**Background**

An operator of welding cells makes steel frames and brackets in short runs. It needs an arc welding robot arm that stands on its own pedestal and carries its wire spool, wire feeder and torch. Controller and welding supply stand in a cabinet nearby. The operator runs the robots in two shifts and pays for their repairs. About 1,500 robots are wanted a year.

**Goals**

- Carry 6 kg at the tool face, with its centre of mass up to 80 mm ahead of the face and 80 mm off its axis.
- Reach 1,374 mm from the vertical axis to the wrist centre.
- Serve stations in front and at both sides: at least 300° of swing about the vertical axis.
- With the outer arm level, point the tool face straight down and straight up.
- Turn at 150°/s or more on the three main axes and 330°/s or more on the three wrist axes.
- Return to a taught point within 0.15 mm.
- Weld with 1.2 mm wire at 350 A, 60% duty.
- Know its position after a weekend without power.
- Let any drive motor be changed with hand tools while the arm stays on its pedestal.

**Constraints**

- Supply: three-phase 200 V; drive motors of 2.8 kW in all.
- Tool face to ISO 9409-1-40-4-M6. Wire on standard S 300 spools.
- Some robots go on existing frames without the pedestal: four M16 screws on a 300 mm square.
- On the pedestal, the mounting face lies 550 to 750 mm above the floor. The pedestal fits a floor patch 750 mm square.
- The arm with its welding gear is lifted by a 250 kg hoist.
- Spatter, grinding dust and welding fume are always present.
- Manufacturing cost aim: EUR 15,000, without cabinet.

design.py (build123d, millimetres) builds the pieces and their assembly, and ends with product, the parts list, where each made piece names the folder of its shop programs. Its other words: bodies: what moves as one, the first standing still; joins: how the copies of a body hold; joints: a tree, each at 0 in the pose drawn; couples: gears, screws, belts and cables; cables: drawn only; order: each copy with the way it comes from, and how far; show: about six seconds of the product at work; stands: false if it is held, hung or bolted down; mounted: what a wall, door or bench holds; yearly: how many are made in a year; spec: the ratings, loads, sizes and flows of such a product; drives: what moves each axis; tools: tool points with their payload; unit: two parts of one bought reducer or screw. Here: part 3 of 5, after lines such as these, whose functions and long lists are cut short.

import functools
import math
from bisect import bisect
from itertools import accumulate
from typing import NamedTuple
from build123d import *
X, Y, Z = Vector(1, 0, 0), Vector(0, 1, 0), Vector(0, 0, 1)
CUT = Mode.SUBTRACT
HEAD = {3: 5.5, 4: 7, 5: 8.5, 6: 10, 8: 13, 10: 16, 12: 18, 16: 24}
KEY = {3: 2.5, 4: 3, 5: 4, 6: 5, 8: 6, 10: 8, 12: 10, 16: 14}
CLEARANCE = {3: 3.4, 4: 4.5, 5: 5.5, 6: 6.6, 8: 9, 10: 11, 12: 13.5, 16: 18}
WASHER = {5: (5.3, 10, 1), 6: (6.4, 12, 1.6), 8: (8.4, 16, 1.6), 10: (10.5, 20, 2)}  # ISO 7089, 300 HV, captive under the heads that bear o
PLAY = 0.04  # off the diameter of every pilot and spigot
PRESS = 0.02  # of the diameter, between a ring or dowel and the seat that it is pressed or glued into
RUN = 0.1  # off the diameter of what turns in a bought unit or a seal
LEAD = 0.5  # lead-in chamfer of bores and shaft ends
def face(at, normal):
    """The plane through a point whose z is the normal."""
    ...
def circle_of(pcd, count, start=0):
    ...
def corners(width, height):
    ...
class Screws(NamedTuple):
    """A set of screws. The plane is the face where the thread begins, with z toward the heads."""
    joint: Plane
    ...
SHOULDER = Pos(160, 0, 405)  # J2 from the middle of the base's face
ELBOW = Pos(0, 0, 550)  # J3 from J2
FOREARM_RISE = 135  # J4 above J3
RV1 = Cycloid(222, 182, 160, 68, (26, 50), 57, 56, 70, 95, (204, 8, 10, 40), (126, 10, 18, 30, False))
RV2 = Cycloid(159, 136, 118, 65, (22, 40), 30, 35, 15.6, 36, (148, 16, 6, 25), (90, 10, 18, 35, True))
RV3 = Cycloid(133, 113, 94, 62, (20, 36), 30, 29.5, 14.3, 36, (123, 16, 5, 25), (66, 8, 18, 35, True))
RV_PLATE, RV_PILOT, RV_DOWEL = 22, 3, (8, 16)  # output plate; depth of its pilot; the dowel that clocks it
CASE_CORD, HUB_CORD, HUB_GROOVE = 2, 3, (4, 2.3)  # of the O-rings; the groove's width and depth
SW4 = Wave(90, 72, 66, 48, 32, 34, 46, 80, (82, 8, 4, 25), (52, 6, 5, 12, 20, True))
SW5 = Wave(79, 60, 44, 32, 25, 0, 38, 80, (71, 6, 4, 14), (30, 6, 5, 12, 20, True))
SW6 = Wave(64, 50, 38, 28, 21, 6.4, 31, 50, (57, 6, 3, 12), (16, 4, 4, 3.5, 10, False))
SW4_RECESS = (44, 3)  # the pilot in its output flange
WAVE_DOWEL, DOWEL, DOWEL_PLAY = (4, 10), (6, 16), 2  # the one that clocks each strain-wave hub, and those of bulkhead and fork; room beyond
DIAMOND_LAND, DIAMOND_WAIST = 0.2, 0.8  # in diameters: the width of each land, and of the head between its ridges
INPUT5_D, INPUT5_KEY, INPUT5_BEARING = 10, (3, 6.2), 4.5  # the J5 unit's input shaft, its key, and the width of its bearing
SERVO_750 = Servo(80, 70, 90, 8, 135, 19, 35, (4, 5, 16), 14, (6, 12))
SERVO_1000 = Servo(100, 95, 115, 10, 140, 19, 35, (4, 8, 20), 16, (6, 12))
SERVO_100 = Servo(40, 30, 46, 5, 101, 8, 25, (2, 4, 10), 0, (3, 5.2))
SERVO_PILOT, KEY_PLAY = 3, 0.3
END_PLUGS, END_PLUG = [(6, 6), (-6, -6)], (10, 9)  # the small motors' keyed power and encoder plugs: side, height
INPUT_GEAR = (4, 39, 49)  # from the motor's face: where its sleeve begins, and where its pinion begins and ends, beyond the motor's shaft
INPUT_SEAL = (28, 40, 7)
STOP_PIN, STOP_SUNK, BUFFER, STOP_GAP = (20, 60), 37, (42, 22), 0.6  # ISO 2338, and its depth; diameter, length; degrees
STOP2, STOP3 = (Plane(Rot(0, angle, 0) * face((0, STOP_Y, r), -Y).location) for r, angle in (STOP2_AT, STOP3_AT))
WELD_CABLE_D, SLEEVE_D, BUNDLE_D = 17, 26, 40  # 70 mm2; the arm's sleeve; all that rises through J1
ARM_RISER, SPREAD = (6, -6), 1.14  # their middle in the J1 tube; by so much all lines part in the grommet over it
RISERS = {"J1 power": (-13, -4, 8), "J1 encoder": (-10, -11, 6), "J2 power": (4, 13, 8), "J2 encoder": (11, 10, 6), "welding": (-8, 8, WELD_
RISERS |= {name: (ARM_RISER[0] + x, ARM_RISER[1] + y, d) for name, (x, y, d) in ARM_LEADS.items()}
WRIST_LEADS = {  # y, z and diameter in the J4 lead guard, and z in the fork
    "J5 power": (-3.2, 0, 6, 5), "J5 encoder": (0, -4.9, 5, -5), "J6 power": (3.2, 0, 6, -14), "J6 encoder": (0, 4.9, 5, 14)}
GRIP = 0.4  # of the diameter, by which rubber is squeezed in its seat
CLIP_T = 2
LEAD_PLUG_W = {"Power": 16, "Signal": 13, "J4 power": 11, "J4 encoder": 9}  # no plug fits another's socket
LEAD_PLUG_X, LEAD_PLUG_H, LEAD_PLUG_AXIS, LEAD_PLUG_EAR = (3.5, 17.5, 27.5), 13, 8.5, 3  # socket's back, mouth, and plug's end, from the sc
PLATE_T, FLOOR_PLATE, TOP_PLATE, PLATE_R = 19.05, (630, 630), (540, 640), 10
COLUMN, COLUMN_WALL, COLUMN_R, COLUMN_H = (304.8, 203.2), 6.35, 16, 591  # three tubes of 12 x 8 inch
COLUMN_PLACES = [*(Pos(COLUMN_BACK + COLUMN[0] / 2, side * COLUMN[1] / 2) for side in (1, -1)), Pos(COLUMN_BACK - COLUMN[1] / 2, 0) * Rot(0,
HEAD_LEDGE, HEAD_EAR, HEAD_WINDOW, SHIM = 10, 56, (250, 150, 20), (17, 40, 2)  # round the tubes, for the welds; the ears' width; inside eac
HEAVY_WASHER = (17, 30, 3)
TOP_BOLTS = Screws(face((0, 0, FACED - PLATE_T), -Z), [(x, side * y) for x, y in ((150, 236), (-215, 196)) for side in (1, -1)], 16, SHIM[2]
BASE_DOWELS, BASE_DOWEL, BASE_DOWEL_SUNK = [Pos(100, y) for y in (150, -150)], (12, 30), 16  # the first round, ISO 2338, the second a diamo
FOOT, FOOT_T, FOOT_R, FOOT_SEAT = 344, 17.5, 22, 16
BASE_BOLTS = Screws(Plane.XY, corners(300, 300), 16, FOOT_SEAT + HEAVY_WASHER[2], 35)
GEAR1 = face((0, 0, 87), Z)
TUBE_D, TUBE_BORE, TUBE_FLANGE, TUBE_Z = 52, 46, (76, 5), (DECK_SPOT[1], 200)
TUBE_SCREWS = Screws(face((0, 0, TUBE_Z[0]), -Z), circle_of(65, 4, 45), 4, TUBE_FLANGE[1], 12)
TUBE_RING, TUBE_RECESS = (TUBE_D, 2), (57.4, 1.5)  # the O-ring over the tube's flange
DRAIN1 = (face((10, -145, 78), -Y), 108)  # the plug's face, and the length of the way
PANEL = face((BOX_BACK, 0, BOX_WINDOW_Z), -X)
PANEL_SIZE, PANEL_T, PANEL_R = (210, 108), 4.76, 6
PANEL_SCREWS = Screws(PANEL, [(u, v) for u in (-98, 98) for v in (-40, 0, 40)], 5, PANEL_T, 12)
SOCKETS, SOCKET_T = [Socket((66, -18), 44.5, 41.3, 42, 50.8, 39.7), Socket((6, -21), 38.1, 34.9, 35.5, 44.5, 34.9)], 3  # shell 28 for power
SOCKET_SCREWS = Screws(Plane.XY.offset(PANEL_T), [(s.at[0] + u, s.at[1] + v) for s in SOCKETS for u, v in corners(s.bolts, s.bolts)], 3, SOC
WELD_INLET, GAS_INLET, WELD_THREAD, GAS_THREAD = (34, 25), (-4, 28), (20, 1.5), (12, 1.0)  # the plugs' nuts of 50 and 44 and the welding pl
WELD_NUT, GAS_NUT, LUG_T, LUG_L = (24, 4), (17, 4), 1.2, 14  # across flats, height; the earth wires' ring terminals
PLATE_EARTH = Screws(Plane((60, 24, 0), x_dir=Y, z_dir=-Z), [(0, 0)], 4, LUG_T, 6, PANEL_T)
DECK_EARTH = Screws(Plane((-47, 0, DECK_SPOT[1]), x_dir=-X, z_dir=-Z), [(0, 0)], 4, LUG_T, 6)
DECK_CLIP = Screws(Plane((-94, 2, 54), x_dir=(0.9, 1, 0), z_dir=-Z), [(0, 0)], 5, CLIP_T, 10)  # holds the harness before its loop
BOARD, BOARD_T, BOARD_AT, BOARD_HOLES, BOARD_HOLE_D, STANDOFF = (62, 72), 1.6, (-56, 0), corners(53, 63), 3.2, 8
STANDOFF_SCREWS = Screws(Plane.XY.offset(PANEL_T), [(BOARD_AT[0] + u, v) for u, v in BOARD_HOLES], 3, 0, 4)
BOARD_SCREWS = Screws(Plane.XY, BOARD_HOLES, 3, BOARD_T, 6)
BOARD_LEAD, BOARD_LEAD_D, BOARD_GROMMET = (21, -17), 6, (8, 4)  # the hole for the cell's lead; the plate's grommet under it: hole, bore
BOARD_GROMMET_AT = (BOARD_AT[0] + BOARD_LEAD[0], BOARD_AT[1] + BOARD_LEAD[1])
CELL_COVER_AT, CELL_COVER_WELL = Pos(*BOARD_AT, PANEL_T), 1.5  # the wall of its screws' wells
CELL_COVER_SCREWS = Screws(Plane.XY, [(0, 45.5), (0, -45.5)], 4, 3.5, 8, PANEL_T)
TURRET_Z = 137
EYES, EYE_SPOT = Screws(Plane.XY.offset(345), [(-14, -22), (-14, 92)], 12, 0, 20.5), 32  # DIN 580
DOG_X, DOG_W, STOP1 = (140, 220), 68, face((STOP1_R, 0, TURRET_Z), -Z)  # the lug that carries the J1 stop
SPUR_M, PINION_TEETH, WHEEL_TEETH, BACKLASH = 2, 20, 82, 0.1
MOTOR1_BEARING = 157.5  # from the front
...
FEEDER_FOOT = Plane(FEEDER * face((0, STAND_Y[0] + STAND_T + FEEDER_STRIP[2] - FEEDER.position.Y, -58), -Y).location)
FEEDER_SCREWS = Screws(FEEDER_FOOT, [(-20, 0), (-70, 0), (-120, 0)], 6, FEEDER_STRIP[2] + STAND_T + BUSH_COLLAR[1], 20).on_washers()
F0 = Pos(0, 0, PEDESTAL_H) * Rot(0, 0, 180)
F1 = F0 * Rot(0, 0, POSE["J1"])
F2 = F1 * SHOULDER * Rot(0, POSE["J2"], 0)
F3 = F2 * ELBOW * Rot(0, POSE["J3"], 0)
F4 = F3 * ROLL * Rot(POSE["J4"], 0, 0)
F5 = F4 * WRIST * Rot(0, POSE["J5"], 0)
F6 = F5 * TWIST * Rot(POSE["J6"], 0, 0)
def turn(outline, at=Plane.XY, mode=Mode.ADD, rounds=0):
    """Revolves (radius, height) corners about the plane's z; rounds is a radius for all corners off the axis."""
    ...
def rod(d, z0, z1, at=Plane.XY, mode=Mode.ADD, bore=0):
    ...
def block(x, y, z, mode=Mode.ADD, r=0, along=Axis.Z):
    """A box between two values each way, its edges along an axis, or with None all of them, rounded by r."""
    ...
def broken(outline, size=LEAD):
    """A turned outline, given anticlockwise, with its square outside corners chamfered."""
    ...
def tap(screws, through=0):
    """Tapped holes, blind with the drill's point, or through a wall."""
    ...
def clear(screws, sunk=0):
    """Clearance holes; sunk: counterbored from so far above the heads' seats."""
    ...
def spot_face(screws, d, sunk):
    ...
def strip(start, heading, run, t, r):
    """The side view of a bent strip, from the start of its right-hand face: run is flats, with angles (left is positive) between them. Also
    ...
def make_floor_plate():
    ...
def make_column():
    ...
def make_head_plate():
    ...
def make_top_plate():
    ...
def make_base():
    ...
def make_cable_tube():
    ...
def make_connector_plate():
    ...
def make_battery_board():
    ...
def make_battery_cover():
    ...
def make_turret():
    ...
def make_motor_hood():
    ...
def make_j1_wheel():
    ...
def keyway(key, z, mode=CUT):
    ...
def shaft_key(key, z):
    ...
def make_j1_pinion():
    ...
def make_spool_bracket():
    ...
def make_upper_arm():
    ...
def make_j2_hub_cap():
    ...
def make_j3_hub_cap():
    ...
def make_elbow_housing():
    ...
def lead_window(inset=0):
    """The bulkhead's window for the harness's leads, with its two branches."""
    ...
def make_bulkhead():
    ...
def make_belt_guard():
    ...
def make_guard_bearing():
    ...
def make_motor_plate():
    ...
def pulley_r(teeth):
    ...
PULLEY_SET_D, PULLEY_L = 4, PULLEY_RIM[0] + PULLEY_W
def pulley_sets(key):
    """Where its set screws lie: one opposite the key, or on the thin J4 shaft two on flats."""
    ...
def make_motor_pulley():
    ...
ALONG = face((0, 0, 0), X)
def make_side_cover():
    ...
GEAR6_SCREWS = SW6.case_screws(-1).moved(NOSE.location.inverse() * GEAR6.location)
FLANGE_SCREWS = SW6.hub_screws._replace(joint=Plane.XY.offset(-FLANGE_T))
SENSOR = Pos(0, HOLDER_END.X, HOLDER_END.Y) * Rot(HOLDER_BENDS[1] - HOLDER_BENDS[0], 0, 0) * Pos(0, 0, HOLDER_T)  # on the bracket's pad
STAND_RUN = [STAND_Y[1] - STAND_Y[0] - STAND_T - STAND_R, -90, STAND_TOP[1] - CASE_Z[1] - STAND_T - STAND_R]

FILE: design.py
def make_feeder_bracket():
    (back, front), (right, left) = STAND_X, STAND_Y
    with BuildPart() as p:
        faces, _ = strip((left, CASE_Z[1] + STAND_T), 180, STAND_RUN, STAND_T, STAND_R)
        with BuildSketch(Plane.YZ.offset(back)):
            add(faces)
        extrude(amount=front - back, dir=X)
        with BuildSketch(Plane.XZ):
            Polygon((back, STAND_TOP[0]), (front, STAND_TOP[1]), (back, STAND_TOP[1]), align=None)
        extrude(amount=-right, dir=-Y, mode=CUT)
        clear(STAND_SCREWS)
        spot_face(FEEDER_SCREWS, BUSH_D, FEEDER_SCREWS.grip)
    return p.part


def make_feeder_insulator():
    length, width, t = FEEDER_STRIP
    with BuildPart() as p:
        with BuildSketch():
            Rectangle(length, width, align=(Align.MAX, Align.CENTER))
            with Locations(*FEEDER_SCREWS.spots):
                Circle(BUSH_D / 2, mode=CUT)
        extrude(amount=t)
    return p.part


# ---------------------------------------------------------------- Bought: cycloidal reducers
# Teeth and pins are left out, each main bearing is one ring, and discs and cranks stand still on the carrier
def rv_layers(rv):
    """Where the two main bearings, the two discs and the planet wheels begin."""
    return (10, rv.length - 23.5), (RV_PLATE + 0.5, RV_PLATE + 0.5 + (rv.length - 47) / 2), rv.length - 11


def make_rv_case(rv):
    (first, second), _, _ = rv_layers(rv)
    r, hub, (e0, e1) = (rv.body - PLAY) / 2, rv.hub / 2, rv.ear
    planets = max(hub + 1, 2 * rv.crank - rv.sun / 2 + 0.8)
    groove = [(r, e1 + 4.6), (rv.body / 2 - 1.5, e1 + 4.6), (rv.body / 2 - 1.5, e1 + 7.4), (r, e1 + 7.4)]
    with BuildPart() as p:
        turn([(hub + 0.05, 5), (r, 5), (r, e0), (rv.flange / 2, e0), (rv.flange / 2, e1), (r, e1), *groove, (r, rv.length - 1), (r - 1, rv.length), (planets, rv.length),
              (planets, second + 10), (hub + 2, second + 10), (hub + 2, second), (hub - 1, second), (hub - 1, first + 10), (hub + 2, first + 10), (hub + 2, first), (hub + 0.05, first)])
        clear(rv.case_screws)
    return p.part


def make_rv_carrier(rv):
    (first, second), _, _ = rv_layers(rv)
    journal = rv.hub - 14 - RUN
    with BuildPart() as p:
        turn([(rv.bore / 2, 0), ((rv.hub - PLAY) / 2 - LEAD, 0), ((rv.hub - PLAY) / 2, LEAD), ((rv.hub - PLAY) / 2, first - 0.05), (journal / 2, first - 0.05), (journal / 2, RV_PLATE), (rv.bore / 2, RV_PLATE)])
        rod(journal, second - 1, second + 11, bore=max(rv.bore, CENTRE_BEARING[0] * (rv is RV1)))
        with BuildSketch(Plane.XY.offset(RV_PLATE)):
            with PolarLocations(rv.crank, 3, 60):
                Circle(6)
        extrude(amount=second - RV_PLATE)
        with BuildSketch(Plane.XY.offset(RV_PLATE - 6)):
            with PolarLocations(rv.crank, 3):
                Circle(5)
        extrude(amount=rv.length, mode=CUT)
        tap(rv.hub_screws, RV_PLATE - 1)
        rod(RV_DOWEL[0], 0, RV_DOWEL[1] / 2 + DOWEL_PLAY, Plane(rv.dowel), CUT)
    return p.part


def make_rv_disc(rv):
    _, (first, second), _ = rv_layers(rv)
    with BuildPart() as p:
        with BuildSketch():
            Circle(rv.hub / 2 - 2.2)
            Circle(rv.bore / 2 + 2, mode=CUT)
            with PolarLocations(rv.crank, 6):
                Circle(8, mode=CUT)
        extrude(amount=second - first - 0.5)
    return p.part


def make_rv_crank(rv):
    (_, bearing), (first, _), planet = rv_layers(rv)
    with BuildPart() as p:
        rod(10, RV_PLATE - 6, planet)
        rod(16, first, bearing - 1.5)
        rod(2 * rv.crank - rv.sun - RUN, planet, planet + 9)
    return p.part


def make_rv_bearing(rv):
    with BuildPart() as p:
        rod(rv.hub + 4, 0, 10, bore=rv.hub - 14)
    return p.part


def make_input_gear(rv):
    sleeve, pinion, end = INPUT_GEAR
    with BuildPart() as p:
        rod(INPUT_SEAL[0] - PLAY, -pinion, -sleeve, bore=CLEARANCE[6])
        rod(rv.sun, -end, -pinion, bore=CLEARANCE[6])
        rod(SERVO_750.shaft, -SERVO_750.reach, 0, mode=CUT)
        keyway(SERVO_750.key, (-SERVO_750.reach, 0))
    return p.part


def make_centre_gear():
    seat, top = WHEEL_Z - GEAR1.origin.Z, GEAR1_SEAT.steps[0][1] + TURRET_Z - GEAR1.origin.Z
    journal, planet = CENTRE_BEARING[0], rv_layers(RV1)[2]
    with BuildPart() as p:
        for d, z0, z1 in ((journal - RUN, planet - 12, planet - 1), (RV1.sun, planet - 1, seat - 8), (96, seat - 8, seat), (WHEEL_BORE - PLAY, seat, top), (journal + PRESS, top, top + CENTRE_BEARING[2] - 0.5)):
            rod(d, z0, z1, bore=TUBE_D + 2)
        tap(WHEEL_SCREWS.moved(Pos(0, 0, seat)), 8)
    return p.part


# ---------------------------------------------------------------- Bought: strain-wave gears
# Teeth and rollers are left out, and flexspline and generator are round
def make_wave_case(sw, heads):
    """The circular spline, with the outer ring of the crossed roller bearing."""
    hub, spline = sw.hub / 2, sw.generator / 2 + 0.8
    with BuildPart() as p:
        turn([(hub + 0.05, 5), ((sw.body - PLAY) / 2, 5), ((sw.body - PLAY) / 2, sw.ear), ((sw.flange - PLAY) / 2, sw.ear), ((sw.flange - PLAY) / 2, sw.length), (spline, sw.length),
              (spline, 13), (hub + 0.05, 13), (hub + 0.05, 11), (hub + 2, 9), (hub + 0.05, 7)])
        if sw is SW4:
            rod(sw.generator + 4, sw.length - 6, sw.length, bore=SHAFT4_BORE)
            rod(SW4_RECESS[0], sw.length - SW4_RECESS[1], sw.length, mode=CUT)
        if sw is SW5:
            rod(sw.generator + 6, sw.length, sw.length + INPUT5_BEARING, bore=INPUT5_D + RUN)
        clear(sw.case_screws(heads))
    return p.part


def make_wave_hub(sw):
    """The flexspline, on the inner ring of that bearing."""
    hub, cup_r, top = (sw.hub - PLAY) / 2, sw.generator / 2, sw.length - (7 if sw is SW4 else 1)
    with BuildPart() as p:
        turn([(sw.bore / 2, 0), (hub - LEAD, 0), (hub, LEAD), (hub, 7), (hub + 1.95, 9), (hub, 11), (hub, 12.5), (cup_r + 0.75, 12.5), (cup_r + 0.75, top), (cup_r, top), (cup_r, 11), (sw.bore / 2, 11)])
        tap(sw.hub_screws, 10)
        rod(WAVE_DOWEL[0], 0, WAVE_DOWEL[1] / 2 + DOWEL_PLAY, Plane(sw.dowel), CUT)
    return p.part


GENERATOR_SETS = [face((0, 0, SHAFT4_X[1] - GEAR4.origin.X - 10), out) for out in (X, Y)]


def make_j4_generator():
    stub = SHAFT4_X[1] - GEAR4.origin.X
    with BuildPart() as p:
        rod(SW4.bore - RUN, stub - 20, 28, bore=SHAFT4_BORE)
        rod(SW4.generator - RUN, 28, 40, bore=SHAFT4_BORE)
        rod(SHAFT4_D, stub - 20, stub, mode=CUT)
        for at in GENERATOR_SETS:
            rod(4, 0, SW4.bore, at, CUT)
    return p.part


def make_j5_generator():
    end = POCKET_Y - GEAR5.origin.Y + PULLEY_GAP + PULLEY_W + 2
    with BuildPart() as p:
        rod(SW5.generator - RUN, SW5.length - 12, SW5.length - RUN)
        rod(INPUT5_D - PLAY / 2, 11 + RUN, end)
        shaft_key(INPUT5_KEY, (end - 12, end))
    return p.part


def make_j6_generator():
    """In the motor's frame."""
    with BuildPart() as p:
        with BuildSketch(Plane.XY.offset(-SERVO_100.reach)):
            Circle((SW6.generator - RUN) / 2)
            Circle(SERVO_100.shaft / 2, mode=CUT)
        extrude(amount=11)
        keyway(SERVO_100.key, (-SERVO_100.reach, 0))
        rod(12, -SERVO_100.reach - 1.5, -SERVO_100.reach, bore=CLEARANCE[3])
    return p.part


# ---------------------------------------------------------------- Bought: servo motors
def servo_section(m):
    """The frame's outline, relieved at the corners for the screws."""
    with BuildSketch() as s:
        Rectangle(m.side, m.side)
        with PolarLocations(m.pcd / 2 + m.side / 4, 4, 45):
            SlotCenterToCenter(m.side / 2, HEAD[m.bolts[1]] + 2, mode=CUT)
        Circle(0.66 * m.side, mode=Mode.INTERSECT)
    return s.sketch


def make_stator(m):
    end = 0.56 * m.length
    with BuildPart() as p:
        with BuildSketch():
            Rectangle(m.side, m.side)
            Circle(0.665 * m.side, mode=Mode.INTERSECT)
        extrude(amount=m.flange)
        rod(m.pilot - PLAY, -SERVO_PILOT, 0)
        extrude(Plane.XY.offset(m.flange) * servo_section(m), end - m.flange)
        if m.plug:
            block((m.side / 2, m.side / 2 + m.plug), (4, 24), (end - 22, end), r=3, along=Axis.X)
        rod(0.54 * m.side, m.flange + 4, end, mode=CUT)
        rod(m.shaft + RUN, -SERVO_PILOT, end, mode=CUT)
        clear(m.screws)
    return p.part


def make_rotor(m):
    """Shaft, magnets and brake disc."""
    with BuildPart() as p:
        rod(m.shaft - PLAY / 2, -m.reach, 0.86 * m.length)
        rod(0.52 * m.side, m.flange + 4.05, 0.56 * m.length - 0.05)
        rod(0.6 * m.side, 0.73 * m.length, 0.76 * m.length)
        shaft_key(m.key, (2 - m.reach, -8))
        rod(6 if m.plug else 3, -m.reach, (14 if m.plug else 7) - m.reach, mode=CUT)
    return p.part


def make_brake(m):
    with BuildPart() as p:
        extrude(Plane.XY.offset(0.56 * m.length) * servo_section(m), 0.24 * m.length)
        rod(m.shaft + RUN, 0, m.length, mode=CUT)
        rod(0.64 * m.side, 0.73 * m.length - 0.2, 0.8 * m.length, mode=CUT)
    return p.part


def make_encoder(m):
    r, z = 0.47 * m.side, 0.8 * m.length
    with BuildPart() as p:
        rod(2 * r, z, m.length)
        fillet(p.edges().group_by(Axis.Z)[-1], m.side / 12)
        if m.plug:
            block((r - 8, m.side / 2 + m.plug), (-22, -2), (z + 4, m.length - 8), r=3, along=Axis.X)
        else:
            side, height = END_PLUG
            for u, v in END_PLUGS:
                block((u - side / 2, u + side / 2), (v - side / 2, v + side / 2), (m.length - 1, m.length + height), r=2)
        rod(m.shaft + 1, z, 0.87 * m.length, mode=CUT)
    return p.part


# ---------------------------------------------------------------- Bought: standard parts
@functools.cache
def make_screw(size, length):
    r, head = size / 2, HEAD[size] / 2
    with BuildPart() as p:
        turn([(0, -length), (0.8 * r, -length), (r, 0.2 * r - length), (r, 0), (head, 0), (head, 0.9 * size), (head - 0.1 * size, size), (0, size)])
        with BuildSketch(Plane.XY.offset(size)):
            RegularPolygon(KEY[size] / 2, 6, major_radius=False)
        extrude(amount=-0.55 * size, mode=CUT)
    return p.part


@functools.cache
def make_set_screw(size, length):
    with BuildPart() as p:
        rod(size, -length, 0)
        with BuildSketch():
            RegularPolygon(size / 4, 6, major_radius=False)
        extrude(amount=-2, mode=CUT)
    return p.part


@functools.cache
def make_ring(bore, outside, width):
    """A washer, a bearing's ring or a dowel."""
    with BuildPart() as p:
        rod(outside, 0, width, bore=bore)
    return p.part


def make_diamond_pin(size, sunk=None):
    """Its round shank is pressed in below z = 0; its head is relieved toward +x and -x."""
    d, length = size
    sunk, r, land, ridge = sunk or length / 2, (d - PLAY) / 2, DIAMOND_LAND * d / 2, DIAMOND_WAIST * d / 2
    with BuildPart() as p:
        turn([(0, -sunk), (d / 2 - LEAD, -sunk), (d / 2, LEAD - sunk), (d / 2, 0), (r, 0), (r, length - sunk - LEAD), (r - LEAD, length - sunk), (0, length - sunk)])
        with BuildSketch():
            reach = math.sqrt(r ** 2 - land ** 2)
            Polygon((ridge, 0), (land, -reach), (land, -d), (d, -d), (d, d), (land, d), (land, reach), align=None)
            mirror(about=Plane.YZ)
        extrude(amount=length, mode=CUT)
    return p.part


def make_inner_ring(bore, outside, width):
    return make_ring(bore, bore + 0.32 * (outside - bore), width)


def make_outer_ring(bore, outside, width):
    return make_ring(bore + 0.32 * (outside - bore) + RUN, outside, width)


@functools.cache
def make_seal(shaft, outside, width):
    r, rim = shaft / 2, outside / 2 + 0.1
    with BuildPart() as p:
        turn([(r + 1, 0), (rim, 0), (rim, width), (rim - 1.5, width), (rim - 1.5, 1.5), (r + 2.2, 1.5), (r + 1.8, width - 1), (r + 0.6, width - 1), (r - 0.1, width - 2.2)])
    return p.part


def make_o_ring(bore, cord):
    with BuildPart() as p:
        Torus((bore + cord) / 2, cord / 2)
    return p.part


def make_belt(span):
    """Its back and cords; the teeth are not drawn. The small pulley is at the origin."""
    radii = [pulley_r(SMALL_TEETH), pulley_r(LARGE_TEETH)]
    lean = math.asin((radii[1] - radii[0]) / span)
    with BuildPart() as p:
        with BuildSketch():
            for grow, mode in ((BELT_T, Mode.ADD), (0, CUT)):
                a, b = (r + grow for r in radii)
                u, v = -math.sin(lean), math.cos(lean)
                Circle(a, mode=mode)
                with Locations((span, 0)):
                    Circle(b, mode=mode)
                Polygon((a * u, -a * v), (span + b * u, -b * v), (span + b * u, b * v), (a * u, a * v), align=None, mode=mode)
        extrude(amount=BELT_W)
    return p.part


def hexagon(across, z0, z1):
    with BuildSketch(Plane.XY.offset(z0)) as s:
        RegularPolygon(across / 2, 6, major_radius=False)
    extrude(s.sketch, z1 - z0)


def make_standoff():
    with BuildPart() as p:
        hexagon(5.5, 0, STANDOFF)
        rod(3, -STANDOFF_SCREWS.length, 0)
        rod(3, STANDOFF - 6, STANDOFF, mode=CUT)
    return p.part


def make_socket(s):
    with BuildPart() as p:
        with BuildSketch():
            RectangleRounded(s.flange, s.flange, 5)
        extrude(amount=SOCKET_T)
        rod(s.barrel, -22, 0)
        rod(s.shell, SOCKET_T, 22)
        rod(s.shell - 8, 8, 22, mode=CUT)
        block((-1.5, 1.5), (s.shell / 2 - 7, s.shell / 2 - 3), (8, 20))
        clear(Screws(Plane.XY, corners(s.bolts, s.bolts), 3, SOCKET_T, 0))
    return p.part


def plug_nose(width, play=0):
    """The part of a lead's plug that goes into its socket, with the rib that keys it."""
    x, half, mode = (LEAD_PLUG_X[1] - 9 - play, LEAD_PLUG_X[1]), width / 2 - 1.5 + play, CUT if play else Mode.ADD
    block(x, (-half, half), (LEAD_PLUG_AXIS - 3 - play, LEAD_PLUG_AXIS + 3 + play), mode)
    block(x, (1 - play, 3 + play), (LEAD_PLUG_AXIS - 4.5 - play, LEAD_PLUG_AXIS), mode)


def make_lead_socket(width):
    """It stands on z = 0 and is screwed down by its ear; the leads run along x."""
    with BuildPart() as p:
        block(LEAD_PLUG_X[:2], (-width / 2, width / 2), (0, LEAD_PLUG_H), r=1.5, along=Axis.X)
        block((-LEAD_PLUG_X[0], LEAD_PLUG_X[0]), (-4, 4), (0, LEAD_PLUG_EAR))
        rod(CLEARANCE[3], 0, LEAD_PLUG_EAR, mode=CUT)
        plug_nose(width, RUN / 2)
    return p.part


def make_lead_plug(width):
    with BuildPart() as p:
        block(LEAD_PLUG_X[1:], (-width / 2, width / 2), (2 * LEAD_PLUG_AXIS - LEAD_PLUG_H - 1, LEAD_PLUG_H), r=1.5, along=Axis.X)
        plug_nose(width)
    return p.part


def make_weld_socket():
    with BuildPart() as p:
        rod(WELD_THREAD[0], -18, 0)
        hexagon(24, 0, 6)
        rod(22, 6, 22, bore=13)
    return p.part


def make_gas_inlet():
    with BuildPart() as p:
        rod(GAS_THREAD[0], -12, 0)
        hexagon(17, 0, 6)
        rod(9, 6, 24)
        rod(5, -12, 24, mode=CUT)
    return p.part


def make_weld_gland():
    d, length, _ = WELD_GLAND
    with BuildPart() as p:
        rod(d, -length, 0)
        hexagon(29, 0, 6)
        turn([(0, 6), (14, 6), (14, 22), (11, 27), (0, 27)])
        rod(WELD_CABLE_D, -length, 27, mode=CUT)
    return p.part


def make_sleeve_elbow():
    """Its nut turns on the bend, so that it is screwed in over the cables and then swivels."""
    x, _, z = GLAND_TURN
    with BuildPart() as p:
        rod(GLAND_D, -GLAND_L, 0)
        hexagon(GLAND_HEX, 0, GLAND_FLANGE[1])
        rod(SLEEVE_D, -GLAND_L, GLAND_FLANGE[1], mode=CUT)
        with BuildLine() as path:
            FilletPolyline((0, 0, GLAND_FLANGE[1]), (0, 0, z), (x, 0, z), radius=35)
        with BuildSketch(Plane.XY.offset(GLAND_FLANGE[1])):
            Circle(GLAND_D / 2)
            Circle(SLEEVE_D / 2, mode=CUT)
        sweep(path=path.line)
    return p.part


def make_sleeve_gland():
    with BuildPart() as p:
        rod(GLAND_D, -GLAND_L, 0)
        hexagon(GLAND_HEX, 0, GLAND_FLANGE[1])
        turn([(0, GLAND_FLANGE[1]), (GLAND_HEX / 2 - 0.5, GLAND_FLANGE[1]), (GLAND_HEX / 2 - 0.5, GLAND_H - 5), (GLAND_D / 2 - 1, GLAND_H), (0, GLAND_H)])
        rod(SLEEVE_D, -GLAND_L, GLAND_H, mode=CUT)
    return p.part


def make_sleeve_holder():
    """The sleeve runs along its y, under a lid that latches over it."""
    axis, screw = face((0, 0, SLEEVE_RISE), Y), SLEEVE_HOLDERS[0]._replace(joint=Plane.XY)
    with BuildPart() as p:
        rod(SLEEVE_D + 8, -8, 8, axis)
        block((-9, 9), (-7, 7), (0, SLEEVE_RISE - SLEEVE_D / 2))
        rod(SLEEVE_D, -8, 8, axis, CUT)
        clear(screw, sunk=2 * SLEEVE_RISE)
    return p.part


def make_cable_grip(seat, length, holes, flange=0):
    """A slit rubber plug with a hole (x, y, diameter) for each cable; its flange stands on z = 0."""
    with BuildPart() as p:
        rod(seat + GRIP, -length, 0)
        if flange:
            rod(seat + 4 * flange, 0, flange)
        for x, y, d in holes:
            rod(d, -length, flange, Plane((x, y, 0)), CUT)
    return p.part


def make_eye_bolt():
    with BuildPart() as p:
        turn([(0, -EYES.length), (EYES.size / 2, -EYES.length), (EYES.size / 2, 0), (15, 0), (15, 4), (7, 10), (0, 10)])
        with Locations(face((0, 0, 26), X)):
            Torus(21, 6)
    return p.part


def make_lock_nut(thread, nut):
    with BuildPart() as p:
        hexagon(nut[0], -nut[1], 0)
        rod(thread[0], -nut[1], 0, mode=CUT)
    return p.part


def make_earth_lug():
    with BuildPart() as p:
        rod(8, 0, LUG_T)
        block((-2, 2), (0, LUG_L), (0, LUG_T))
        block((-2, 2), (LUG_L - 7, LUG_L), (0, 4), r=1.5, along=Axis.Y)
        rod(4.3, 0, LUG_T, mode=CUT)
    return p.part


def make_bush(bore, outside, length, collar, height):
    """The collar stands on z = 0."""
    with BuildPart() as p:
        rod(outside, -length, 0, bore=bore)
        rod(collar, 0, height, bore=bore)
    return p.part


def make_guard_bush():
    """It goes over the tube's end and rounds its edge."""
    bore = GUARD_D - 2 * GUARD_WALL
    with BuildPart() as p:
        turn([((GUARD_D + GLUE_GAP) / 2, -GUARD_SKIRT), (11, -GUARD_SKIRT), (11, 2.5), (bore / 2 + 1.5, 2.5), (bore / 2, 1), (bore / 2, 0), ((GUARD_D + GLUE_GAP) / 2, 0)])
    return p.part


def make_grommet(hole, bore, wall):
    r = hole / 2
    with BuildPart() as p:
        turn([(bore / 2, -wall - 2), (r - 0.5, -wall - 2), (r + 1, -wall), (r, -wall), (r, 0), (r + 3, 0), (r + 2, 2), (bore / 2, 2)])
    return p.part


def make_edge_strip():
    """As it lies in the bulkhead's window."""
    with BuildPart() as p:
        with BuildSketch():
            add(lead_window())
            add(lead_window(EDGE_STRIP), mode=CUT)
        extrude(amount=BULKHEAD_T)
    return p.part


def make_grease_plug():
    with BuildPart() as p:
        rod(GREASE[0], -GREASE[2], 0)
        rod(14, 0, 4)
        with BuildSketch(Plane.XY.offset(4)):
            RegularPolygon(2.5, 6, major_radius=False)
        extrude(amount=-5, mode=CUT)
    return p.part


def clip_eye(d):
    """The middle of a P-clip's cable."""
    return Vector(-d / 2 - 9.5, 0, d / 2 + 2.5)


def make_clip(d):
    """A cushioned P-clip; the cable runs along its y."""
    eye = face(clip_eye(d), Y)
    with BuildPart() as p:
        rod(12, 0, CLIP_T)
        block((eye.origin.X, 0), (-6, 6), (0, CLIP_T))
        rod(d + 4.6, -6, 6, eye)
        rod(d, -6, 6, eye, CUT)
        clear(CLIPS[0]._replace(joint=Plane.XY))
    return p.part


# ---------------------------------------------------------------- Bought: welding gear
SPINDLE_GAP = SPOOL_AT.origin.Y - SPOOL_ARM_Y
DRIVE_PIN, SPOOL_NUT = (Plane((44.5, 0, 0)), 10), (48, 12, 3)  # the pin by which the hub brakes the spool; the nut's thread, length and pitch
HUB_END = SPOOL_W + SPOOL_NUT[1]


def make_spindle():
    with BuildPart() as p:
        turn([(0, -SPINDLE_GAP), (24, -SPINDLE_GAP), (24, -6), (15, -6), (15, HUB_END), (20, HUB_END), (20, HUB_END + 6), (0, HUB_END + 6)])
        rod(SPINDLE_SCREW.size, -SPINDLE_GAP, SPINDLE_SCREW.thread - SPINDLE_GAP, mode=CUT)
    return p.part


def make_spindle_hub():
    r, thread = (SPOOL_BORE - 0.5) / 2, SPOOL_NUT[0] / 2
    with BuildPart() as p:
        turn([(15.05, -6), (54, -6), (54, 0), (r, 0), (r, SPOOL_W - 5), (thread, SPOOL_W - 5), (thread, HUB_END), (15.05, HUB_END)])
        rod(DRIVE_PIN[1] - 0.5, 0, 14, DRIVE_PIN[0])
    return p.part


def make_spool_nut():
    with BuildPart() as p:
        with BuildSketch():
            Circle(38)
            Circle(SPOOL_NUT[0] / 2, mode=CUT)
            with PolarLocations(41, 8):
                Circle(7, mode=CUT)
        extrude(amount=SPOOL_NUT[1])
    return p.part


def make_spool():
    """EN ISO 544 S 300."""
    r, bore = SPOOL_D / 2, SPOOL_BORE / 2
    with BuildPart() as p:
        turn([(bore, 0), (r, 0), (r, 5), (100, 5), (100, SPOOL_W - 5), (r, SPOOL_W - 5), (r, SPOOL_W), (r - 6, SPOOL_W), (r - 6, SPOOL_W - 2.5), (bore + 6, SPOOL_W - 2.5), (bore + 6, SPOOL_W), (bore, SPOOL_W)])
        rod(192, 5, SPOOL_W - 6, mode=CUT, bore=SPOOL_BORE + 8)
        rod(DRIVE_PIN[1], 0, 5, DRIVE_PIN[0], CUT)
        with BuildSketch(Plane.XY.offset(SPOOL_W - 2.5)):
            with PolarLocations((r + bore) / 2, 8):
                Rectangle(r - bore - 8, 3)
        extrude(amount=2.5)
    return p.part


def make_wire():
    with BuildPart() as p:
        rod(WIRE_D, 5, SPOOL_W - 5, bore=200)
    return p.part


def make_wire_guide():
    """A nylon fitting that holds the conduit's end and leads the wire into it, clear of the bracket."""
    low, high = GUIDE_Z
    with BuildPart() as p:
        turn([(0, low), (6, low), (6, -WIRE_GUIDE.length), (WIRE_GUIDE.size / 2, -WIRE_GUIDE.length), (WIRE_GUIDE.size / 2, 6), (9, 6), (9, high), (0, high)])
        hexagon(22, 0, 6)
        turn([(0, low), (4.5, low), (1.5, low + 10), (1.5, high), (0, high)], mode=CUT)
    return p.part


def make_shock_sensor():
    d, end = SENSOR_NOSE
    with BuildPart() as p:
        turn(broken([(0, 0), (SENSOR_D / 2, 0), (SENSOR_D / 2, SENSOR_L), ((d - PLAY) / 2, SENSOR_L), ((d - PLAY) / 2, end), (0, end)], 2))
        tap(SENSOR_SCREWS)
        rod(TOOL_PILOT[0] - PLAY, -TOOL_PILOT[1], 0)
        rod(TOOL_DOWEL[0] - PRESS, -TOOL_PILOT[1], 0, Plane(HOLDER_DOWEL))
        block((-d / 2 - CLAMP_KEY[1], 0), ((PLAY - CLAMP_KEY[0]) / 2, (CLAMP_KEY[0] - PLAY) / 2), (SENSOR_L, SENSOR_L + CLAMP_T))
    return p.part


TORCH_KNEE = Plane(Pos(0, 0, TORCH_BEND) * Rot(0, -TORCH_ANGLE, 0))


def make_torch_body():
    r, (nut, nut_end) = (TORCH_D - PLAY) / 2, TORCH_NUT
    with BuildPart() as p:
        turn([(NECK_BORE / 2, TORCH_BACK), (14, TORCH_BACK), (r, TORCH_BACK + 30), (r, SENSOR_L + CLAMP_T), (19, SENSOR_L + CLAMP_T), (19, nut), (22, nut + 4), (22, nut_end - 22), (19, nut_end - 20),
              (19, nut_end - 6), (NECK_D / 2 + 2, nut_end), (NECK_BORE / 2, nut_end)])
        block(((PLAY - CLAMP_KEY[0]) / 2, (CLAMP_KEY[0] - PLAY) / 2), (r - 2, r + CLAMP_KEY[1]), (SENSOR_L + 4, SENSOR_L + CLAMP_T))
    return p.part


def make_torch_neck():
    with BuildPart() as p:
        with BuildLine() as path:
            FilletPolyline((0, 0, TORCH_NUT[1]), TORCH_KNEE.origin, TORCH_KNEE.offset(TORCH_TIP - NOZZLE[1]).origin, radius=90)
        with BuildSketch(Plane.XY.offset(TORCH_NUT[1])):
            Circle(NECK_D / 2)
            Circle(NECK_BORE / 2, mode=CUT)
        sweep(path=path.line)
    return p.part


def make_nozzle():
    d, length = NOZZLE
    with BuildPart() as p:
        turn([(NECK_BORE / 2, 0), (d / 2, 0), (d / 2, length - 30), (9, length), (7.5, length), (9.5, length - 30), (9.5, 14), (NECK_BORE / 2, 14)])
    return p.part


def make_contact_tip():
    with BuildPart() as p:
        turn([(NECK_BORE / 2, 14), (6, 14), (6, 34), (4, 36), (4, NOZZLE[1] - 6), (2.5, NOZZLE[1] + 2), (0.6, NOZZLE[1] + 2), (0.6, 32), (NECK_BORE / 2, 30)])
        rod(6, -7, 7, face((0, 0, 24), X), CUT)  # the gas leaves here
    return p.part


FEED_ROLL, FEED_PLATE_Y, FEED_INLET, FEED_LUG = (-92, -20), (-26, -12), -320, (0, -36, 10)
FEED_JUNCTION = ((-72, -44), (13, 35), (-46, -30))  # the box in which the signal lead's cores part for the feeder's encoder and the shock sensor's lead
SLEEVE_PLUG = (20, 16, 1.5)  # the torch cable's plug: thread, length, pitch

def make_wire_feeder():
    back, (x, z) = FEEDER_FOOT.origin.Y - FEEDER.position.Y, FEED_ROLL
    with BuildPart() as p:
        # the motor with its encoder, under their cover
        block((-250, -62), (-58, FEED_PLATE_Y[0]), (-14, 122), r=14, along=Axis.Y)
        fillet(p.edges().group_by(Axis.Y)[0], 6)
        rod(96, -60, -55, face((-132, 0, 54), Y), CUT, bore=88)
        # gear case, wire guides, gas valve, foot, and the welding cable's terminal in its boot
        block((-190, 0), FEED_PLATE_Y, (-70, 34), r=14, along=Axis.Y)
        rod(128, *FEED_PLATE_Y, face((-110, 0, 14), Y))
        block((-150, 0), (back, 40), (-70, -46), r=4, along=Axis.X)
        block((-40, 0), (FEED_PLATE_Y[1], 22), (-22, 22), r=4, along=Axis.X)
        block((-190, -158), (FEED_PLATE_Y[1], 18), (-18, 18), r=4, along=Axis.X)
        turn([(0, -40), (9, -40), (9, -56), (3, -74), (0, -74)], ALONG)
        turn([(0, -158), (8, -158), (3, -112), (0, -112)], ALONG)
        block((-268, -190), (-14, 14), (-26, 20), r=5, along=Axis.X)
        turn([(0, -268), (13, -268), (13, -300), (8, FEED_INLET), (0, FEED_INLET)], ALONG)
        rod(30, -46, -14, Plane((-18, 40, 0)))
        block(*FEED_JUNCTION, r=2)
        rod(24, -44, 0, face(FEED_LUG, X))
        # the driven roll, and the pressure roll on its arm with the spring knob
        for height in (z, -z):
            rod(-2 * z - 1.2, FEED_PLATE_Y[1], 10, face((x, 0, height), Y))
            rod(12, 10, 16, face((x, 0, height), Y))
        with BuildSketch(Plane.XZ.offset(-10)) as arm:
            Polygon((x - 56, 26), (x, 8), (x + 48, 30), (x + 48, 46), (x - 56, 46), align=None)
            fillet(arm.vertices(), 6)
        extrude(amount=5, dir=Y)
        block((x - 56, x + 48), (FEED_PLATE_Y[1], 10), (41, 46))
        rod(8, 46, 62, Plane((x + 38, 0, 0)))
        turn(broken([(0, 62), (13, 62), (13, 112), (0, 112)], 3), Plane((x + 38, 0, 0)))
        tap(FEEDER_SCREWS.moved(FEEDER.inverse()))
        rod(SLEEVE_PLUG[0], -SLEEVE_PLUG[1] - 3, 0, ALONG, CUT)
    return p.part


SLEEVE_L = 200


def make_cable_sleeve():
    with BuildPart() as p:
        turn([(0, -SLEEVE_PLUG[1]), (SLEEVE_PLUG[0] / 2, -SLEEVE_PLUG[1]), (SLEEVE_PLUG[0] / 2, 0), (14, 0), (14, 14), (19, 18), (21, 70), (25, 76), (25, 140), (17, SLEEVE_L), (0, SLEEVE_L)])
    return p.part


# ---------------------------------------------------------------- Where the drives and fittings stand
G1, G2, G3, G4, G5, G6 = F1 * GEAR1.location, F1 * SHOULDER * GEAR2.location, F3 * GEAR3.location, F3 * ROLL * GEAR4.location, F4 * WRIST * GEAR5.location, F5 * GEAR6.location
HUB1, HUB2, HUB3, HUB5 = F0 * GEAR1.location, F2 * GEAR2.location, F2 * ELBOW * GEAR3.location, F5 * GEAR5.location
P4, P5 = F3 * PLATE4, F4 * PLATE5
M1, M2, M3, M4, M5, M6 = F1 * MOTOR1, F1 * SHOULDER * MOTOR2, F3 * MOTOR3, P4 * FLIP, P5 * FLIP, F5 * NOSE.location * FLIP
MESH = MOTOR1_BEARING + (0.5 + (MOTOR1_BEARING + 270) * PINION_TEETH / 360) % 1 * 360 / WHEEL_TEETH
WHEEL, PINION = F1 * Rot(0, 0, MESH) * Pos(0, 0, WHEEL_Z), M1 * Pos(0, 0, PINION_Z - MOTOR1.position.Z)
SHAFT4 = F3 * Plane((SHAFT4_X[0], 0, FOREARM_RISE), x_dir=-Z, z_dir=X).location
GENERATOR4 = SHAFT4 * Pos(0, 0, GEAR4.origin.X - SHAFT4_X[0])
SMALL4, SMALL5 = (plate * Pos(0, 0, PULLEY_GAP) for plate in (P4, P5))
LARGE4, LARGE5 = (plate * Pos(span, 0, PULLEY_GAP + PULLEY_W + 2 * PULLEY_RIM[0]) * FLIP for plate, span in ((P4, SPAN4), (P5, SPAN5)))
BELT_Z = Pos(0, 0, PULLEY_GAP + PULLEY_RIM[0] + (PULLEY_W - BELT_W) / 2)
PLATE, REAR, PIN = F0 * PANEL.location, F3 * BULKHEAD.location, F5 * PIVOT.location
CIRCUIT = PLATE * CELL_COVER_AT * Pos(0, 0, STANDOFF)
TIP, FLANGE, SPOOL, FEED = F5 * NOSE.location, F6 * TOOL.location, F1 * SPOOL_AT.location, F3 * FEEDER
HUB6, HOLDER = FLANGE * FLANGE_SCREWS.joint.location * FLIP, FLANGE * Pos(0, 0, INSULATOR_T)
CLAMP = HOLDER * SENSOR * Rot(0, 0, 90) * Pos(0, 0, SENSOR_L)
TORCH = CLAMP * Pos(CLAMP_SPAN, 0, -SENSOR_L)
NOZZLE_AT = TORCH * TORCH_KNEE.offset(TORCH_TIP - NOZZLE[1]).location
CENTRE_AT = F1 * Pos(0, 0, TURRET_Z + GEAR1_SEAT.steps[0][1])
REAR_AT, PIVOT_AT = REAR * Pos(0, 0, BULKHEAD_T - REAR_BEARING[2]), PIN * Pos(0, 0, PIVOT_SHOULDER[1] - PIVOT_BEARING[2])
SEAL2, SEAL3 = (at * seat.mouth.offset(-seat.steps[2][1]).location for at, seat in ((F1 * SHOULDER, GEAR2_SEAT), (F3, GEAR3_SEAT)))
FRONT_AT, GUARD_SEAT = F4 * HUB4.offset(HUB4_SHOULDER[1]).location, REAR * Pos(0, 0, SHIELD_H + SHIELD_T)
STOPS, GLANDS = [F1 * STOP1.location, F1 * SHOULDER * STOP2.location, F3 * STOP3.location], [F1 * TURRET_GLAND.location, F3 * ELBOW_GLAND.location]
LUGS = [frame * earth.places()[0] for frame, earth in ((PLATE, PLATE_EARTH), (F0, DECK_EARTH), (F2, ARM_EARTH), (F3, ELBOW_EARTH))]
POWER_PLUGS, SIGNAL_PLUGS = zip(*([frame * at for at in plugs.places()] for frame, plugs in ((REAR, ELBOW_PLUGS), (F4, WRIST_PLUGS))))
J4_PLUGS = [REAR * at for at in MOTOR4_PLUGS.places()]
END_SCREW = Screws(face((0, 0, -SERVO_750.reach), -Z), [(0, 0)], 6, INPUT_GEAR[2] - SERVO_750.reach, 25)
END_SCREW_6 = Screws(face((0, 0, -SERVO_100.reach), -Z), [(0, 0)], 3, 1.5, 6)

SCREWS = {  # name: body, frame, screws; class 12.9, with thread locker on all but those of covers and clamps
    "Top plate bolt": ("base", F0, TOP_BOLTS), "Base bolt": ("base", F0, BASE_BOLTS), "Tube screw": ("base", F0, TUBE_SCREWS), "Plate screw": ("base", F0, PANEL_SCREWS),
    "Socket screw": ("base", PLATE, SOCKET_SCREWS), "Board screw": ("base", CIRCUIT, BOARD_SCREWS), "Plate earth screw": ("base", PLATE, PLATE_EARTH), "Deck earth screw": ("base", F0, DECK_EARTH),
    "Battery cover screw": ("base", PLATE * CELL_COVER_AT, CELL_COVER_SCREWS), "Harness clip screw": ("base", F0, DECK_CLIP),
    "Arm earth screw": ("upper arm", F2, ARM_EARTH), "Lower holder screw": ("upper arm", F2, SLEEVE_HOLDERS[0]), "Upper holder screw": ("upper arm", F2, SLEEVE_HOLDERS[1]),
    "Arm blank screw": ("upper arm", F2, ARM_BLANK), "Elbow blank screw": ("elbow", F3, ELBOW_BLANK), "Forearm blank screw": ("forearm", F4, FOREARM_BLANK),
    "Elbow earth screw": ("elbow", F3, ELBOW_EARTH), "Belt guard screw": ("elbow", REAR, SHIELD_SCREWS), "Elbow socket screw": ("elbow", REAR, ELBOW_PLUGS),
    "J4 socket screw": ("elbow", REAR, MOTOR4_PLUGS), "Guard bearing screw": ("elbow", REAR, GUARD_SCREWS), "Coil clip screw": ("forearm", F4, COIL_CLIP),
    "Forearm root screw": ("forearm", F4 * HUB4.location, HUB4_SCREWS), "Wrist socket screw": ("forearm", F4, WRIST_PLUGS),
    "J1 hub bolt": ("base", HUB1, RV1.hub_screws), "J1 case bolt": ("turret", G1, RV1.case_screws), "J1 motor screw": ("turret", M1, SERVO_750.screws),
    "J1 wheel screw": ("J1 centre", WHEEL, WHEEL_SCREWS), "Hood screw": ("turret", F1, HOOD_SCREWS),
    "Spool bracket screw": ("turret", F1, SPOOL_SCREWS), "Spindle bolt": ("turret", F1, SPINDLE_SCREW),
    "J2 hub bolt": ("upper arm", HUB2, RV2.hub_screws), "J2 case bolt": ("turret", G2, RV2.case_screws), "J2 motor screw": ("turret", M2, SERVO_1000.screws),
    "J2 gear screw": ("J2 rotor", M2, END_SCREW), "Lower clip screw": ("upper arm", F2, CLIPS[0]), "Upper clip screw": ("upper arm", F2, CLIPS[1]),
    "J3 hub bolt": ("upper arm", HUB3, RV3.hub_screws), "J3 case bolt": ("elbow", G3, RV3.case_screws), "J3 motor screw": ("elbow", M3, SERVO_750.screws),
    "J3 gear screw": ("J3 rotor", M3, END_SCREW), "J2 cap screw": ("upper arm", F2 * HUB_CAPS[0], HUB_CAP_SCREWS[0]), "J3 cap screw": ("upper arm", F2 * HUB_CAPS[1], HUB_CAP_SCREWS[1]),
    "J4 hub screw": ("elbow", G4, SW4.hub_screws), "J4 case screw": ("forearm", F4 * GEAR4.location, SW4.case_screws(-1)), "J4 motor screw": ("elbow", M4, SERVO_100.screws),
    "J4 plate screw": ("elbow", P4, PLATE_SCREWS), "Bulkhead screw": ("elbow", REAR, BULKHEAD_SCREWS), "Elbow cover screw": ("elbow", REAR, CAP_SCREWS),
    "Feeder bracket screw": ("elbow", F3, STAND_SCREWS), "Feeder screw": ("elbow", F3, FEEDER_SCREWS),
    "Forearm screw": ("forearm", F4, FOREARM_SCREWS), "Pivot screw": ("wrist", PIN, PIVOT_SCREWS),
    "J5 hub screw": ("wrist", HUB5, SW5.hub_screws), "J5 case screw": ("forearm", G5, SW5.case_screws(1)), "J5 motor screw": ("forearm", M5, SERVO_100.screws),
    "J5 plate screw": ("forearm", P5, PLATE_SCREWS), "Left cover screw": ("forearm", F4 * COVERS[0], COVER_SCREWS), "Right cover screw": ("forearm", F4 * COVERS[1], COVER_SCREWS),
    "J6 hub screw": ("flange", FLANGE, FLANGE_SCREWS), "J6 case screw": ("wrist", TIP, GEAR6_SCREWS), "J6 motor screw": ("wrist", TIP, MOTOR6_SCREWS),
    "J6 gear screw": ("J6 rotor", M6, END_SCREW_6), "Nose screw": ("wrist", TIP, NOSE_SCREWS),
    "Tool screw": ("flange", FLANGE, TOOL_SCREWS), "Sensor screw": ("flange", HOLDER * SENSOR, SENSOR_SCREWS), "Clamp screw": ("flange", CLAMP, CLAMP_SCREW), "Waist screw": ("flange", CLAMP, WAIST_SCREW),
}
WASHERS = {name: name.rsplit(" ", 1)[0] + " washer" for name, (_, _, s) in SCREWS.items() if s.washer}
SET_SCREWS = {  # name: body, where their tips bear, size, length; on the keyed shafts they only keep the wheel from sliding
    "J1 pinion set screw": ("J1 rotor", [PINION * face((-(SERVO_750.shaft - PLAY / 2) / 2, 0, PINION_SET[1]), -X).location], PINION_SET[0], 6),
    **{name: (held, [frame * at.offset(r).location for at in pulley_sets(key)], PULLEY_SET_D, length) for name, held, frame, key, r, length in (
        ("J4 motor set screw", "J4 rotor", SMALL4, SERVO_100.key, (SERVO_100.shaft - PLAY / 2) / 2, 6), ("J4 pulley set screw", "J4 input", LARGE4, None, SHAFT4_FLAT, 6),
        ("J5 motor set screw", "J5 rotor", SMALL5, SERVO_100.key, (SERVO_100.shaft - PLAY / 2) / 2, 6), ("J5 pulley set screw", "J5 input", LARGE5, INPUT5_KEY, (INPUT5_D - PLAY / 2) / 2, 8))},
    "J4 shaft set screw": ("J4 input", [GENERATOR4 * at.offset(SHAFT4_FLAT).location for at in GENERATOR_SETS], 4, 5),
}


def screws(name):
    _, frame, s = SCREWS[name]
    return [frame * place * make_screw(s.size, s.length) for place in s.places(s.grip)]


def washers(name):
    _, frame, s = SCREWS[name]
    return [frame * place * make_ring(*WASHER[s.size]) for place in s.places(s.seat)]


def set_screws(name):
    _, tips, size, length = SET_SCREWS[name]
    return [tip * Pos(0, 0, length) * make_set_screw(size, length) for tip in tips]


def dowels(places, size, sunk=None):
    return [at * Pos(0, 0, -(sunk or size[1] / 2)) * make_ring(0, *size) for at in places]


def diamonds(places, size, sunk=None, turned=0):
    """Each is turned so that its relieved sides lie on the line to the pilot or the round dowel."""
    pin = make_diamond_pin(size, sunk)
    return [at * Rot(0, 0, turned) * pin for at in places]


def stacked(frame, heights, piece):
    return [frame * Pos(0, 0, z) * piece for z in heights]


def cranks(frame, rv):
    crank = make_rv_crank(rv)
    return [frame * Pos(u, v) * crank for u, v in circle_of(2 * rv.crank, 3)]


if __name__ == "__main__":
    column, side_cover, motor_plate, motor_pulley = make_column(), make_side_cover(), make_motor_plate(), make_motor_pulley()
    plug, clip, standoff, lug, eye_bolt = make_grease_plug(), make_clip(WELD_CABLE_D), make_standoff(), make_earth_lug(), make_eye_bolt()
    sleeve_holder, tool_bush = make_sleeve_holder(), make_bush(6.4, BUSH_D - 0.3, HOLDER_T - 0.3, *BUSH_COLLAR)
    lead_socket, lead_plug = ({use: make(width) for use, width in LEAD_PLUG_W.items()} for make in (make_lead_socket, make_lead_plug))
    blanking_plug = make_cable_grip(FOREARM_SCREWS.counterbore, 8, [])
    stator, rotor, brake, encoder = ({m: make(m) for m in (SERVO_750, SERVO_1000, SERVO_100)} for make in (make_stator, make_rotor, make_brake, make_encoder))
    assembly = Compound(children=[
        Rot(0, 0, 180) * make_floor_plate(),  # Floor plate-1
        *[Rot(0, 0, 180) * Pos(0, 0, PLATE_T) * place * column for place in COLUMN_PLACES],  # Column
        Rot(0, 0, 180) * Pos(0, 0, PLATE_T + COLUMN_H) * make_head_plate(),  # Head plate-1
        *[F0 * place * make_ring(*SHIM) for place in TOP_BOLTS.places()],  # Shim
        F0 * make_top_plate(),  # Top plate-1
        *[F0 * place * make_ring(*HEAVY_WASHER) for place in TOP_BOLTS.places(SHIM[2] + PLATE_T)],  # Top plate washer
        *screws("Top plate bolt"),  # Top plate bolt
        *dowels([F0 * BASE_DOWELS[0]], BASE_DOWEL, BASE_DOWEL_SUNK),  # Base dowel
        *diamonds([F0 * BASE_DOWELS[1]], BASE_DOWEL, BASE_DOWEL_SUNK, 90),  # Base diamond dowel
        F0 * make_base(),  # Base-1
        *[F0 * place * make_ring(*HEAVY_WASHER) for place in BASE_BOLTS.places(FOOT_SEAT)],  # Base washer
        *screws("Base bolt"),  # Base bolt
        F0 * Pos(0, 0, TUBE_Z[0]) * make_cable_tube(),  # Cable tube-1
        F0 * Pos(0, 0, TUBE_Z[0] + TUBE_RECESS[1] / 2) * make_o_ring(*TUBE_RING),  # Tube O-ring-1
        *screws("Tube screw"),  # Tube screw
        F0 * DECK_CLIP.joint.location * make_clip(BUNDLE_D),  # Harness clip-1
        *screws("Harness clip screw"),  # Harness clip screw
        PLATE * make_connector_plate(),  # Connector plate-1
        *screws("Plate screw"),  # Plate screw
        PLATE * Pos(*SOCKETS[0].at, PANEL_T) * make_socket(SOCKETS[0]),  # Power socket-1
        PLATE * Pos(*SOCKETS[1].at, PANEL_T) * make_socket(SOCKETS[1]),  # Signal socket-1
        *screws("Socket screw"),  # Socket screw
        PLATE * Pos(*WELD_INLET, PANEL_T) * make_weld_socket(),  # Welding socket-1
        PLATE * Pos(*GAS_INLET, PANEL_T) * make_gas_inlet(),  # Gas inlet-1
        PLATE * Pos(*WELD_INLET) * make_lock_nut(WELD_THREAD, WELD_NUT),  # Socket lock nut-1
        PLATE * Pos(*GAS_INLET) * make_lock_nut(GAS_THREAD, GAS_NUT),  # Inlet lock nut-1
        *[at * lug for at in LUGS],  # Earth lug
        *screws("Plate earth screw"),  # Plate earth screw
        *screws("Deck earth screw"),  # Deck earth screw
        *[PLATE * place * standoff for place in STANDOFF_SCREWS.places()],  # Stand-off
        CIRCUIT * make_battery_board(),  # Battery board-1
        *screws("Board screw"),  # Board screw
        PLATE * Pos(*BOARD_GROMMET_AT, PANEL_T) * make_grommet(*BOARD_GROMMET, PANEL_T),  # Board grommet-1
        PLATE * CELL_COVER_AT * make_battery_cover(),  # Battery cover-1
        *screws("Battery cover screw"),  # Battery cover screw

        G1 * make_rv_case(RV1),  # J1 reducer case-1
        HUB1 * make_rv_carrier(RV1),  # J1 reducer carrier-1
        *stacked(G1, rv_layers(RV1)[0], make_rv_bearing(RV1)),  # J1 main bearing
        *stacked(HUB1, rv_layers(RV1)[1], make_rv_disc(RV1)),  # J1 cycloid disc
        *cranks(HUB1, RV1),  # J1 crankshaft
        G1 * Rot(0, 0, MESH) * make_centre_gear(),  # J1 centre gear-1
        G1 * Pos(0, 0, RV1.ear[1] + 6) * make_o_ring(RV1.body - 3, CASE_CORD),  # J1 O-ring-1
        HUB1 * Pos(0, 0, -HUB_GROOVE[1] / 2) * make_o_ring(RV1.ring, HUB_CORD),  # Deck O-ring-1
        *screws("J1 hub bolt"),  # J1 hub bolt
        *screws("J1 case bolt"),  # J1 case bolt
        *diamonds([hub * rv.dowel for hub, rv in ((HUB1, RV1), (HUB2, RV2), (HUB3, RV3))], RV_DOWEL),  # Hub dowel
        WHEEL * make_j1_wheel(),  # J1 wheel-1
        *screws("J1 wheel screw"),  # J1 wheel screw
        CENTRE_AT * make_inner_ring(*CENTRE_BEARING),  # Centre bearing inner ring-1
        CENTRE_AT * make_outer_ring(*CENTRE_BEARING),  # Centre bearing outer ring-1
        CENTRE_AT * Pos(0, 0, CENTRE_BEARING[2] + TUBE_SEAL[2]) * FLIP * make_seal(*TUBE_SEAL),  # Tube seal-1
        PINION * make_j1_pinion(),  # J1 pinion-1
        *set_screws("J1 pinion set screw"),  # J1 pinion set screw
        M1 * stator[SERVO_750],  # J1 motor stator-1
        M1 * rotor[SERVO_750],  # J1 motor rotor-1
        M1 * brake[SERVO_750],  # J1 brake-1
        M1 * encoder[SERVO_750],  # J1 encoder-1
        *screws("J1 motor screw"),  # J1 motor screw

        F1 * make_turret(),  # Turret-1
        F1 * HOOD_AT * make_motor_hood(),  # Motor hood-1
        *screws("Hood screw"),  # Hood screw
        *dowels(STOPS, STOP_PIN, STOP_SUNK),  # Stop pin
        *[at * make_ring(STOP_PIN[0] - GRIP, *BUFFER) for at in STOPS],  # Stop buffer
        *[F1 * at * eye_bolt for at in EYES.places()],  # Eye bolt
        F1 * Pos(0, 0, COLLAR[2]) * make_cable_grip(COLLAR[1], 6, [(SPREAD * x, SPREAD * y, d) for x, y, d in RISERS.values()], 2),  # Harness grommet-1
        *[frame * at.location * plug for frame, (at, _) in ((F1, GREASE1), (F1, GREASE2), (F0, DRAIN1), (F3, GREASE3))],  # Grease plug
        GLANDS[0] * make_sleeve_elbow(),  # Sleeve elbow-1
        F1 * TURRET_WELD.location * make_weld_gland(),  # Welding gland-1
        F1 * make_spool_bracket(),  # Spool bracket-1
        *screws("Spool bracket screw"),  # Spool bracket screw
        F1 * WIRE_GUIDE.joint.location * make_wire_guide(),  # Wire guide-1
        SPOOL * make_spindle(),  # Spool spindle-1
        SPOOL * make_spindle_hub(),  # Spool hub-1
        *screws("Spindle bolt"),  # Spindle bolt
        SPOOL * make_spool(),  # Spool-1
        SPOOL * make_wire(),  # Welding wire-1
        SPOOL * Pos(0, 0, SPOOL_W) * make_spool_nut(),  # Spool nut-1

        G2 * make_rv_case(RV2),  # J2 reducer case-1
        HUB2 * make_rv_carrier(RV2),  # J2 reducer carrier-1
        *stacked(G2, rv_layers(RV2)[0], make_rv_bearing(RV2)),  # J2 main bearing
        *stacked(HUB2, rv_layers(RV2)[1], make_rv_disc(RV2)),  # J2 cycloid disc
        *cranks(HUB2, RV2),  # J2 crankshaft
        M2 * make_input_gear(RV2),  # J2 input gear-1
        G2 * Pos(0, 0, RV2.ear[1] + 6) * make_o_ring(RV2.body - 3, CASE_CORD),  # J2 O-ring-1
        *[at * make_seal(*INPUT_SEAL) for at in (SEAL2, SEAL3)],  # Input seal
        *washers("J2 hub bolt"),  # J2 hub washer
        *screws("J2 hub bolt"),  # J2 hub bolt
        *screws("J2 case bolt"),  # J2 case bolt
        *screws("J2 gear screw"),  # J2 gear screw
        M2 * stator[SERVO_1000],  # J2 motor stator-1
        M2 * rotor[SERVO_1000],  # J2 motor rotor-1
        M2 * brake[SERVO_1000],  # J2 brake-1
        M2 * encoder[SERVO_1000],  # J2 encoder-1
        *screws("J2 motor screw"),  # J2 motor screw

        F2 * make_upper_arm(),  # Upper arm-1
        *[hub * Pos(0, 0, -HUB_GROOVE[1] / 2) * make_o_ring(RV2.ring, HUB_CORD) for hub in (HUB2, HUB3)],  # Hub O-ring
        *[F2 * stud.joint.location * clip for stud in CLIPS],  # Cable clip
        *screws("Lower clip screw"),  # Lower clip screw
        *screws("Upper clip screw"),  # Upper clip screw
        *[F2 * holder.joint.location * sleeve_holder for holder in SLEEVE_HOLDERS],  # Sleeve holder
        *screws("Lower holder screw"),  # Lower holder screw
        *screws("Upper holder screw"),  # Upper holder screw
        *screws("Arm earth screw"),  # Arm earth screw
        *screws("Arm blank screw"),  # Arm blank screw

        *[F2 * place * make_set_screw(HUB_DRAINS.size, HUB_DRAINS.length) for place in HUB_DRAINS.places()],  # Drain plug
        F2 * HUB_CAPS[0] * make_j2_hub_cap(),  # J2 hub cap-1
        F2 * HUB_CAPS[1] * make_j3_hub_cap(),  # J3 hub cap-1
        *screws("J2 cap screw"),  # J2 cap screw
        *screws("J3 cap screw"),  # J3 cap screw

        G3 * make_rv_case(RV3),  # J3 reducer case-1
        HUB3 * make_rv_carrier(RV3),  # J3 reducer carrier-1
        *stacked(G3, rv_layers(RV3)[0], make_rv_bearing(RV3)),  # J3 main bearing
        *stacked(HUB3, rv_layers(RV3)[1], make_rv_disc(RV3)),  # J3 cycloid disc
        *cranks(HUB3, RV3),  # J3 crankshaft
        M3 * make_input_gear(RV3),  # J3 input gear-1
        G3 * Pos(0, 0, RV3.ear[1] + 6) * make_o_ring(RV3.body - 3, CASE_CORD),  # J3 O-ring-1
        *washers("J3 hub bolt"),  # J3 hub washer
        *screws("J3 hub bolt"),  # J3 hub bolt
        *screws("J3 case bolt"),  # J3 case bolt
        *screws("J3 gear screw"),  # J3 gear screw
        M3 * stator[SERVO_750],  # J3 motor stator-1
        M3 * rotor[SERVO_750],  # J3 motor rotor-1
        M3 * brake[SERVO_750],  # J3 brake-1
        M3 * encoder[SERVO_750],  # J3 encoder-1
        *screws("J3 motor screw"),  # J3 motor screw

        F3 * make_elbow_housing(),  # Elbow housing-1
        GLANDS[1] * make_sleeve_gland(),  # Sleeve gland-1
        *screws("Elbow blank screw"),  # Elbow blank screw
        *dowels([REAR * BULKHEAD_DOWELS[0]], DOWEL),  # Dowel
        *diamonds([REAR * BULKHEAD_DOWELS[1], F4 * FOREARM_DOWEL * Rot(0, 0, 90)], DOWEL),  # Diamond dowel
        REAR * make_bulkhead(),  # Bulkhead-1
        REAR * make_edge_strip(),  # Grommet strip-1
        *screws("Bulkhead screw"),  # Bulkhead screw
        *screws("Elbow earth screw"),  # Elbow earth screw
        REAR * make_belt_guard(),  # Belt guard-1
        *screws("Belt guard screw"),  # Belt guard screw
        GUARD_SEAT * make_guard_bearing(),  # Guard bearing-1
        *screws("Guard bearing screw"),  # Guard bearing screw
        GUARD_SEAT * Pos(0, 0, GUARD_BEARING[2]) * make_cable_grip(GUARD_D + RUN, LEAD_GRIP_T, [(y, -z, d) for y, z, d, _ in WRIST_LEADS.values()]),  # Lead grip-1
        *[at * lead_socket["Power"] for at in POWER_PLUGS],  # Power lead socket
        *[at * lead_plug["Power"] for at in POWER_PLUGS],  # Power lead plug
        *[at * lead_socket["Signal"] for at in SIGNAL_PLUGS],  # Signal lead socket
        *[at * lead_plug["Signal"] for at in SIGNAL_PLUGS],  # Signal lead plug
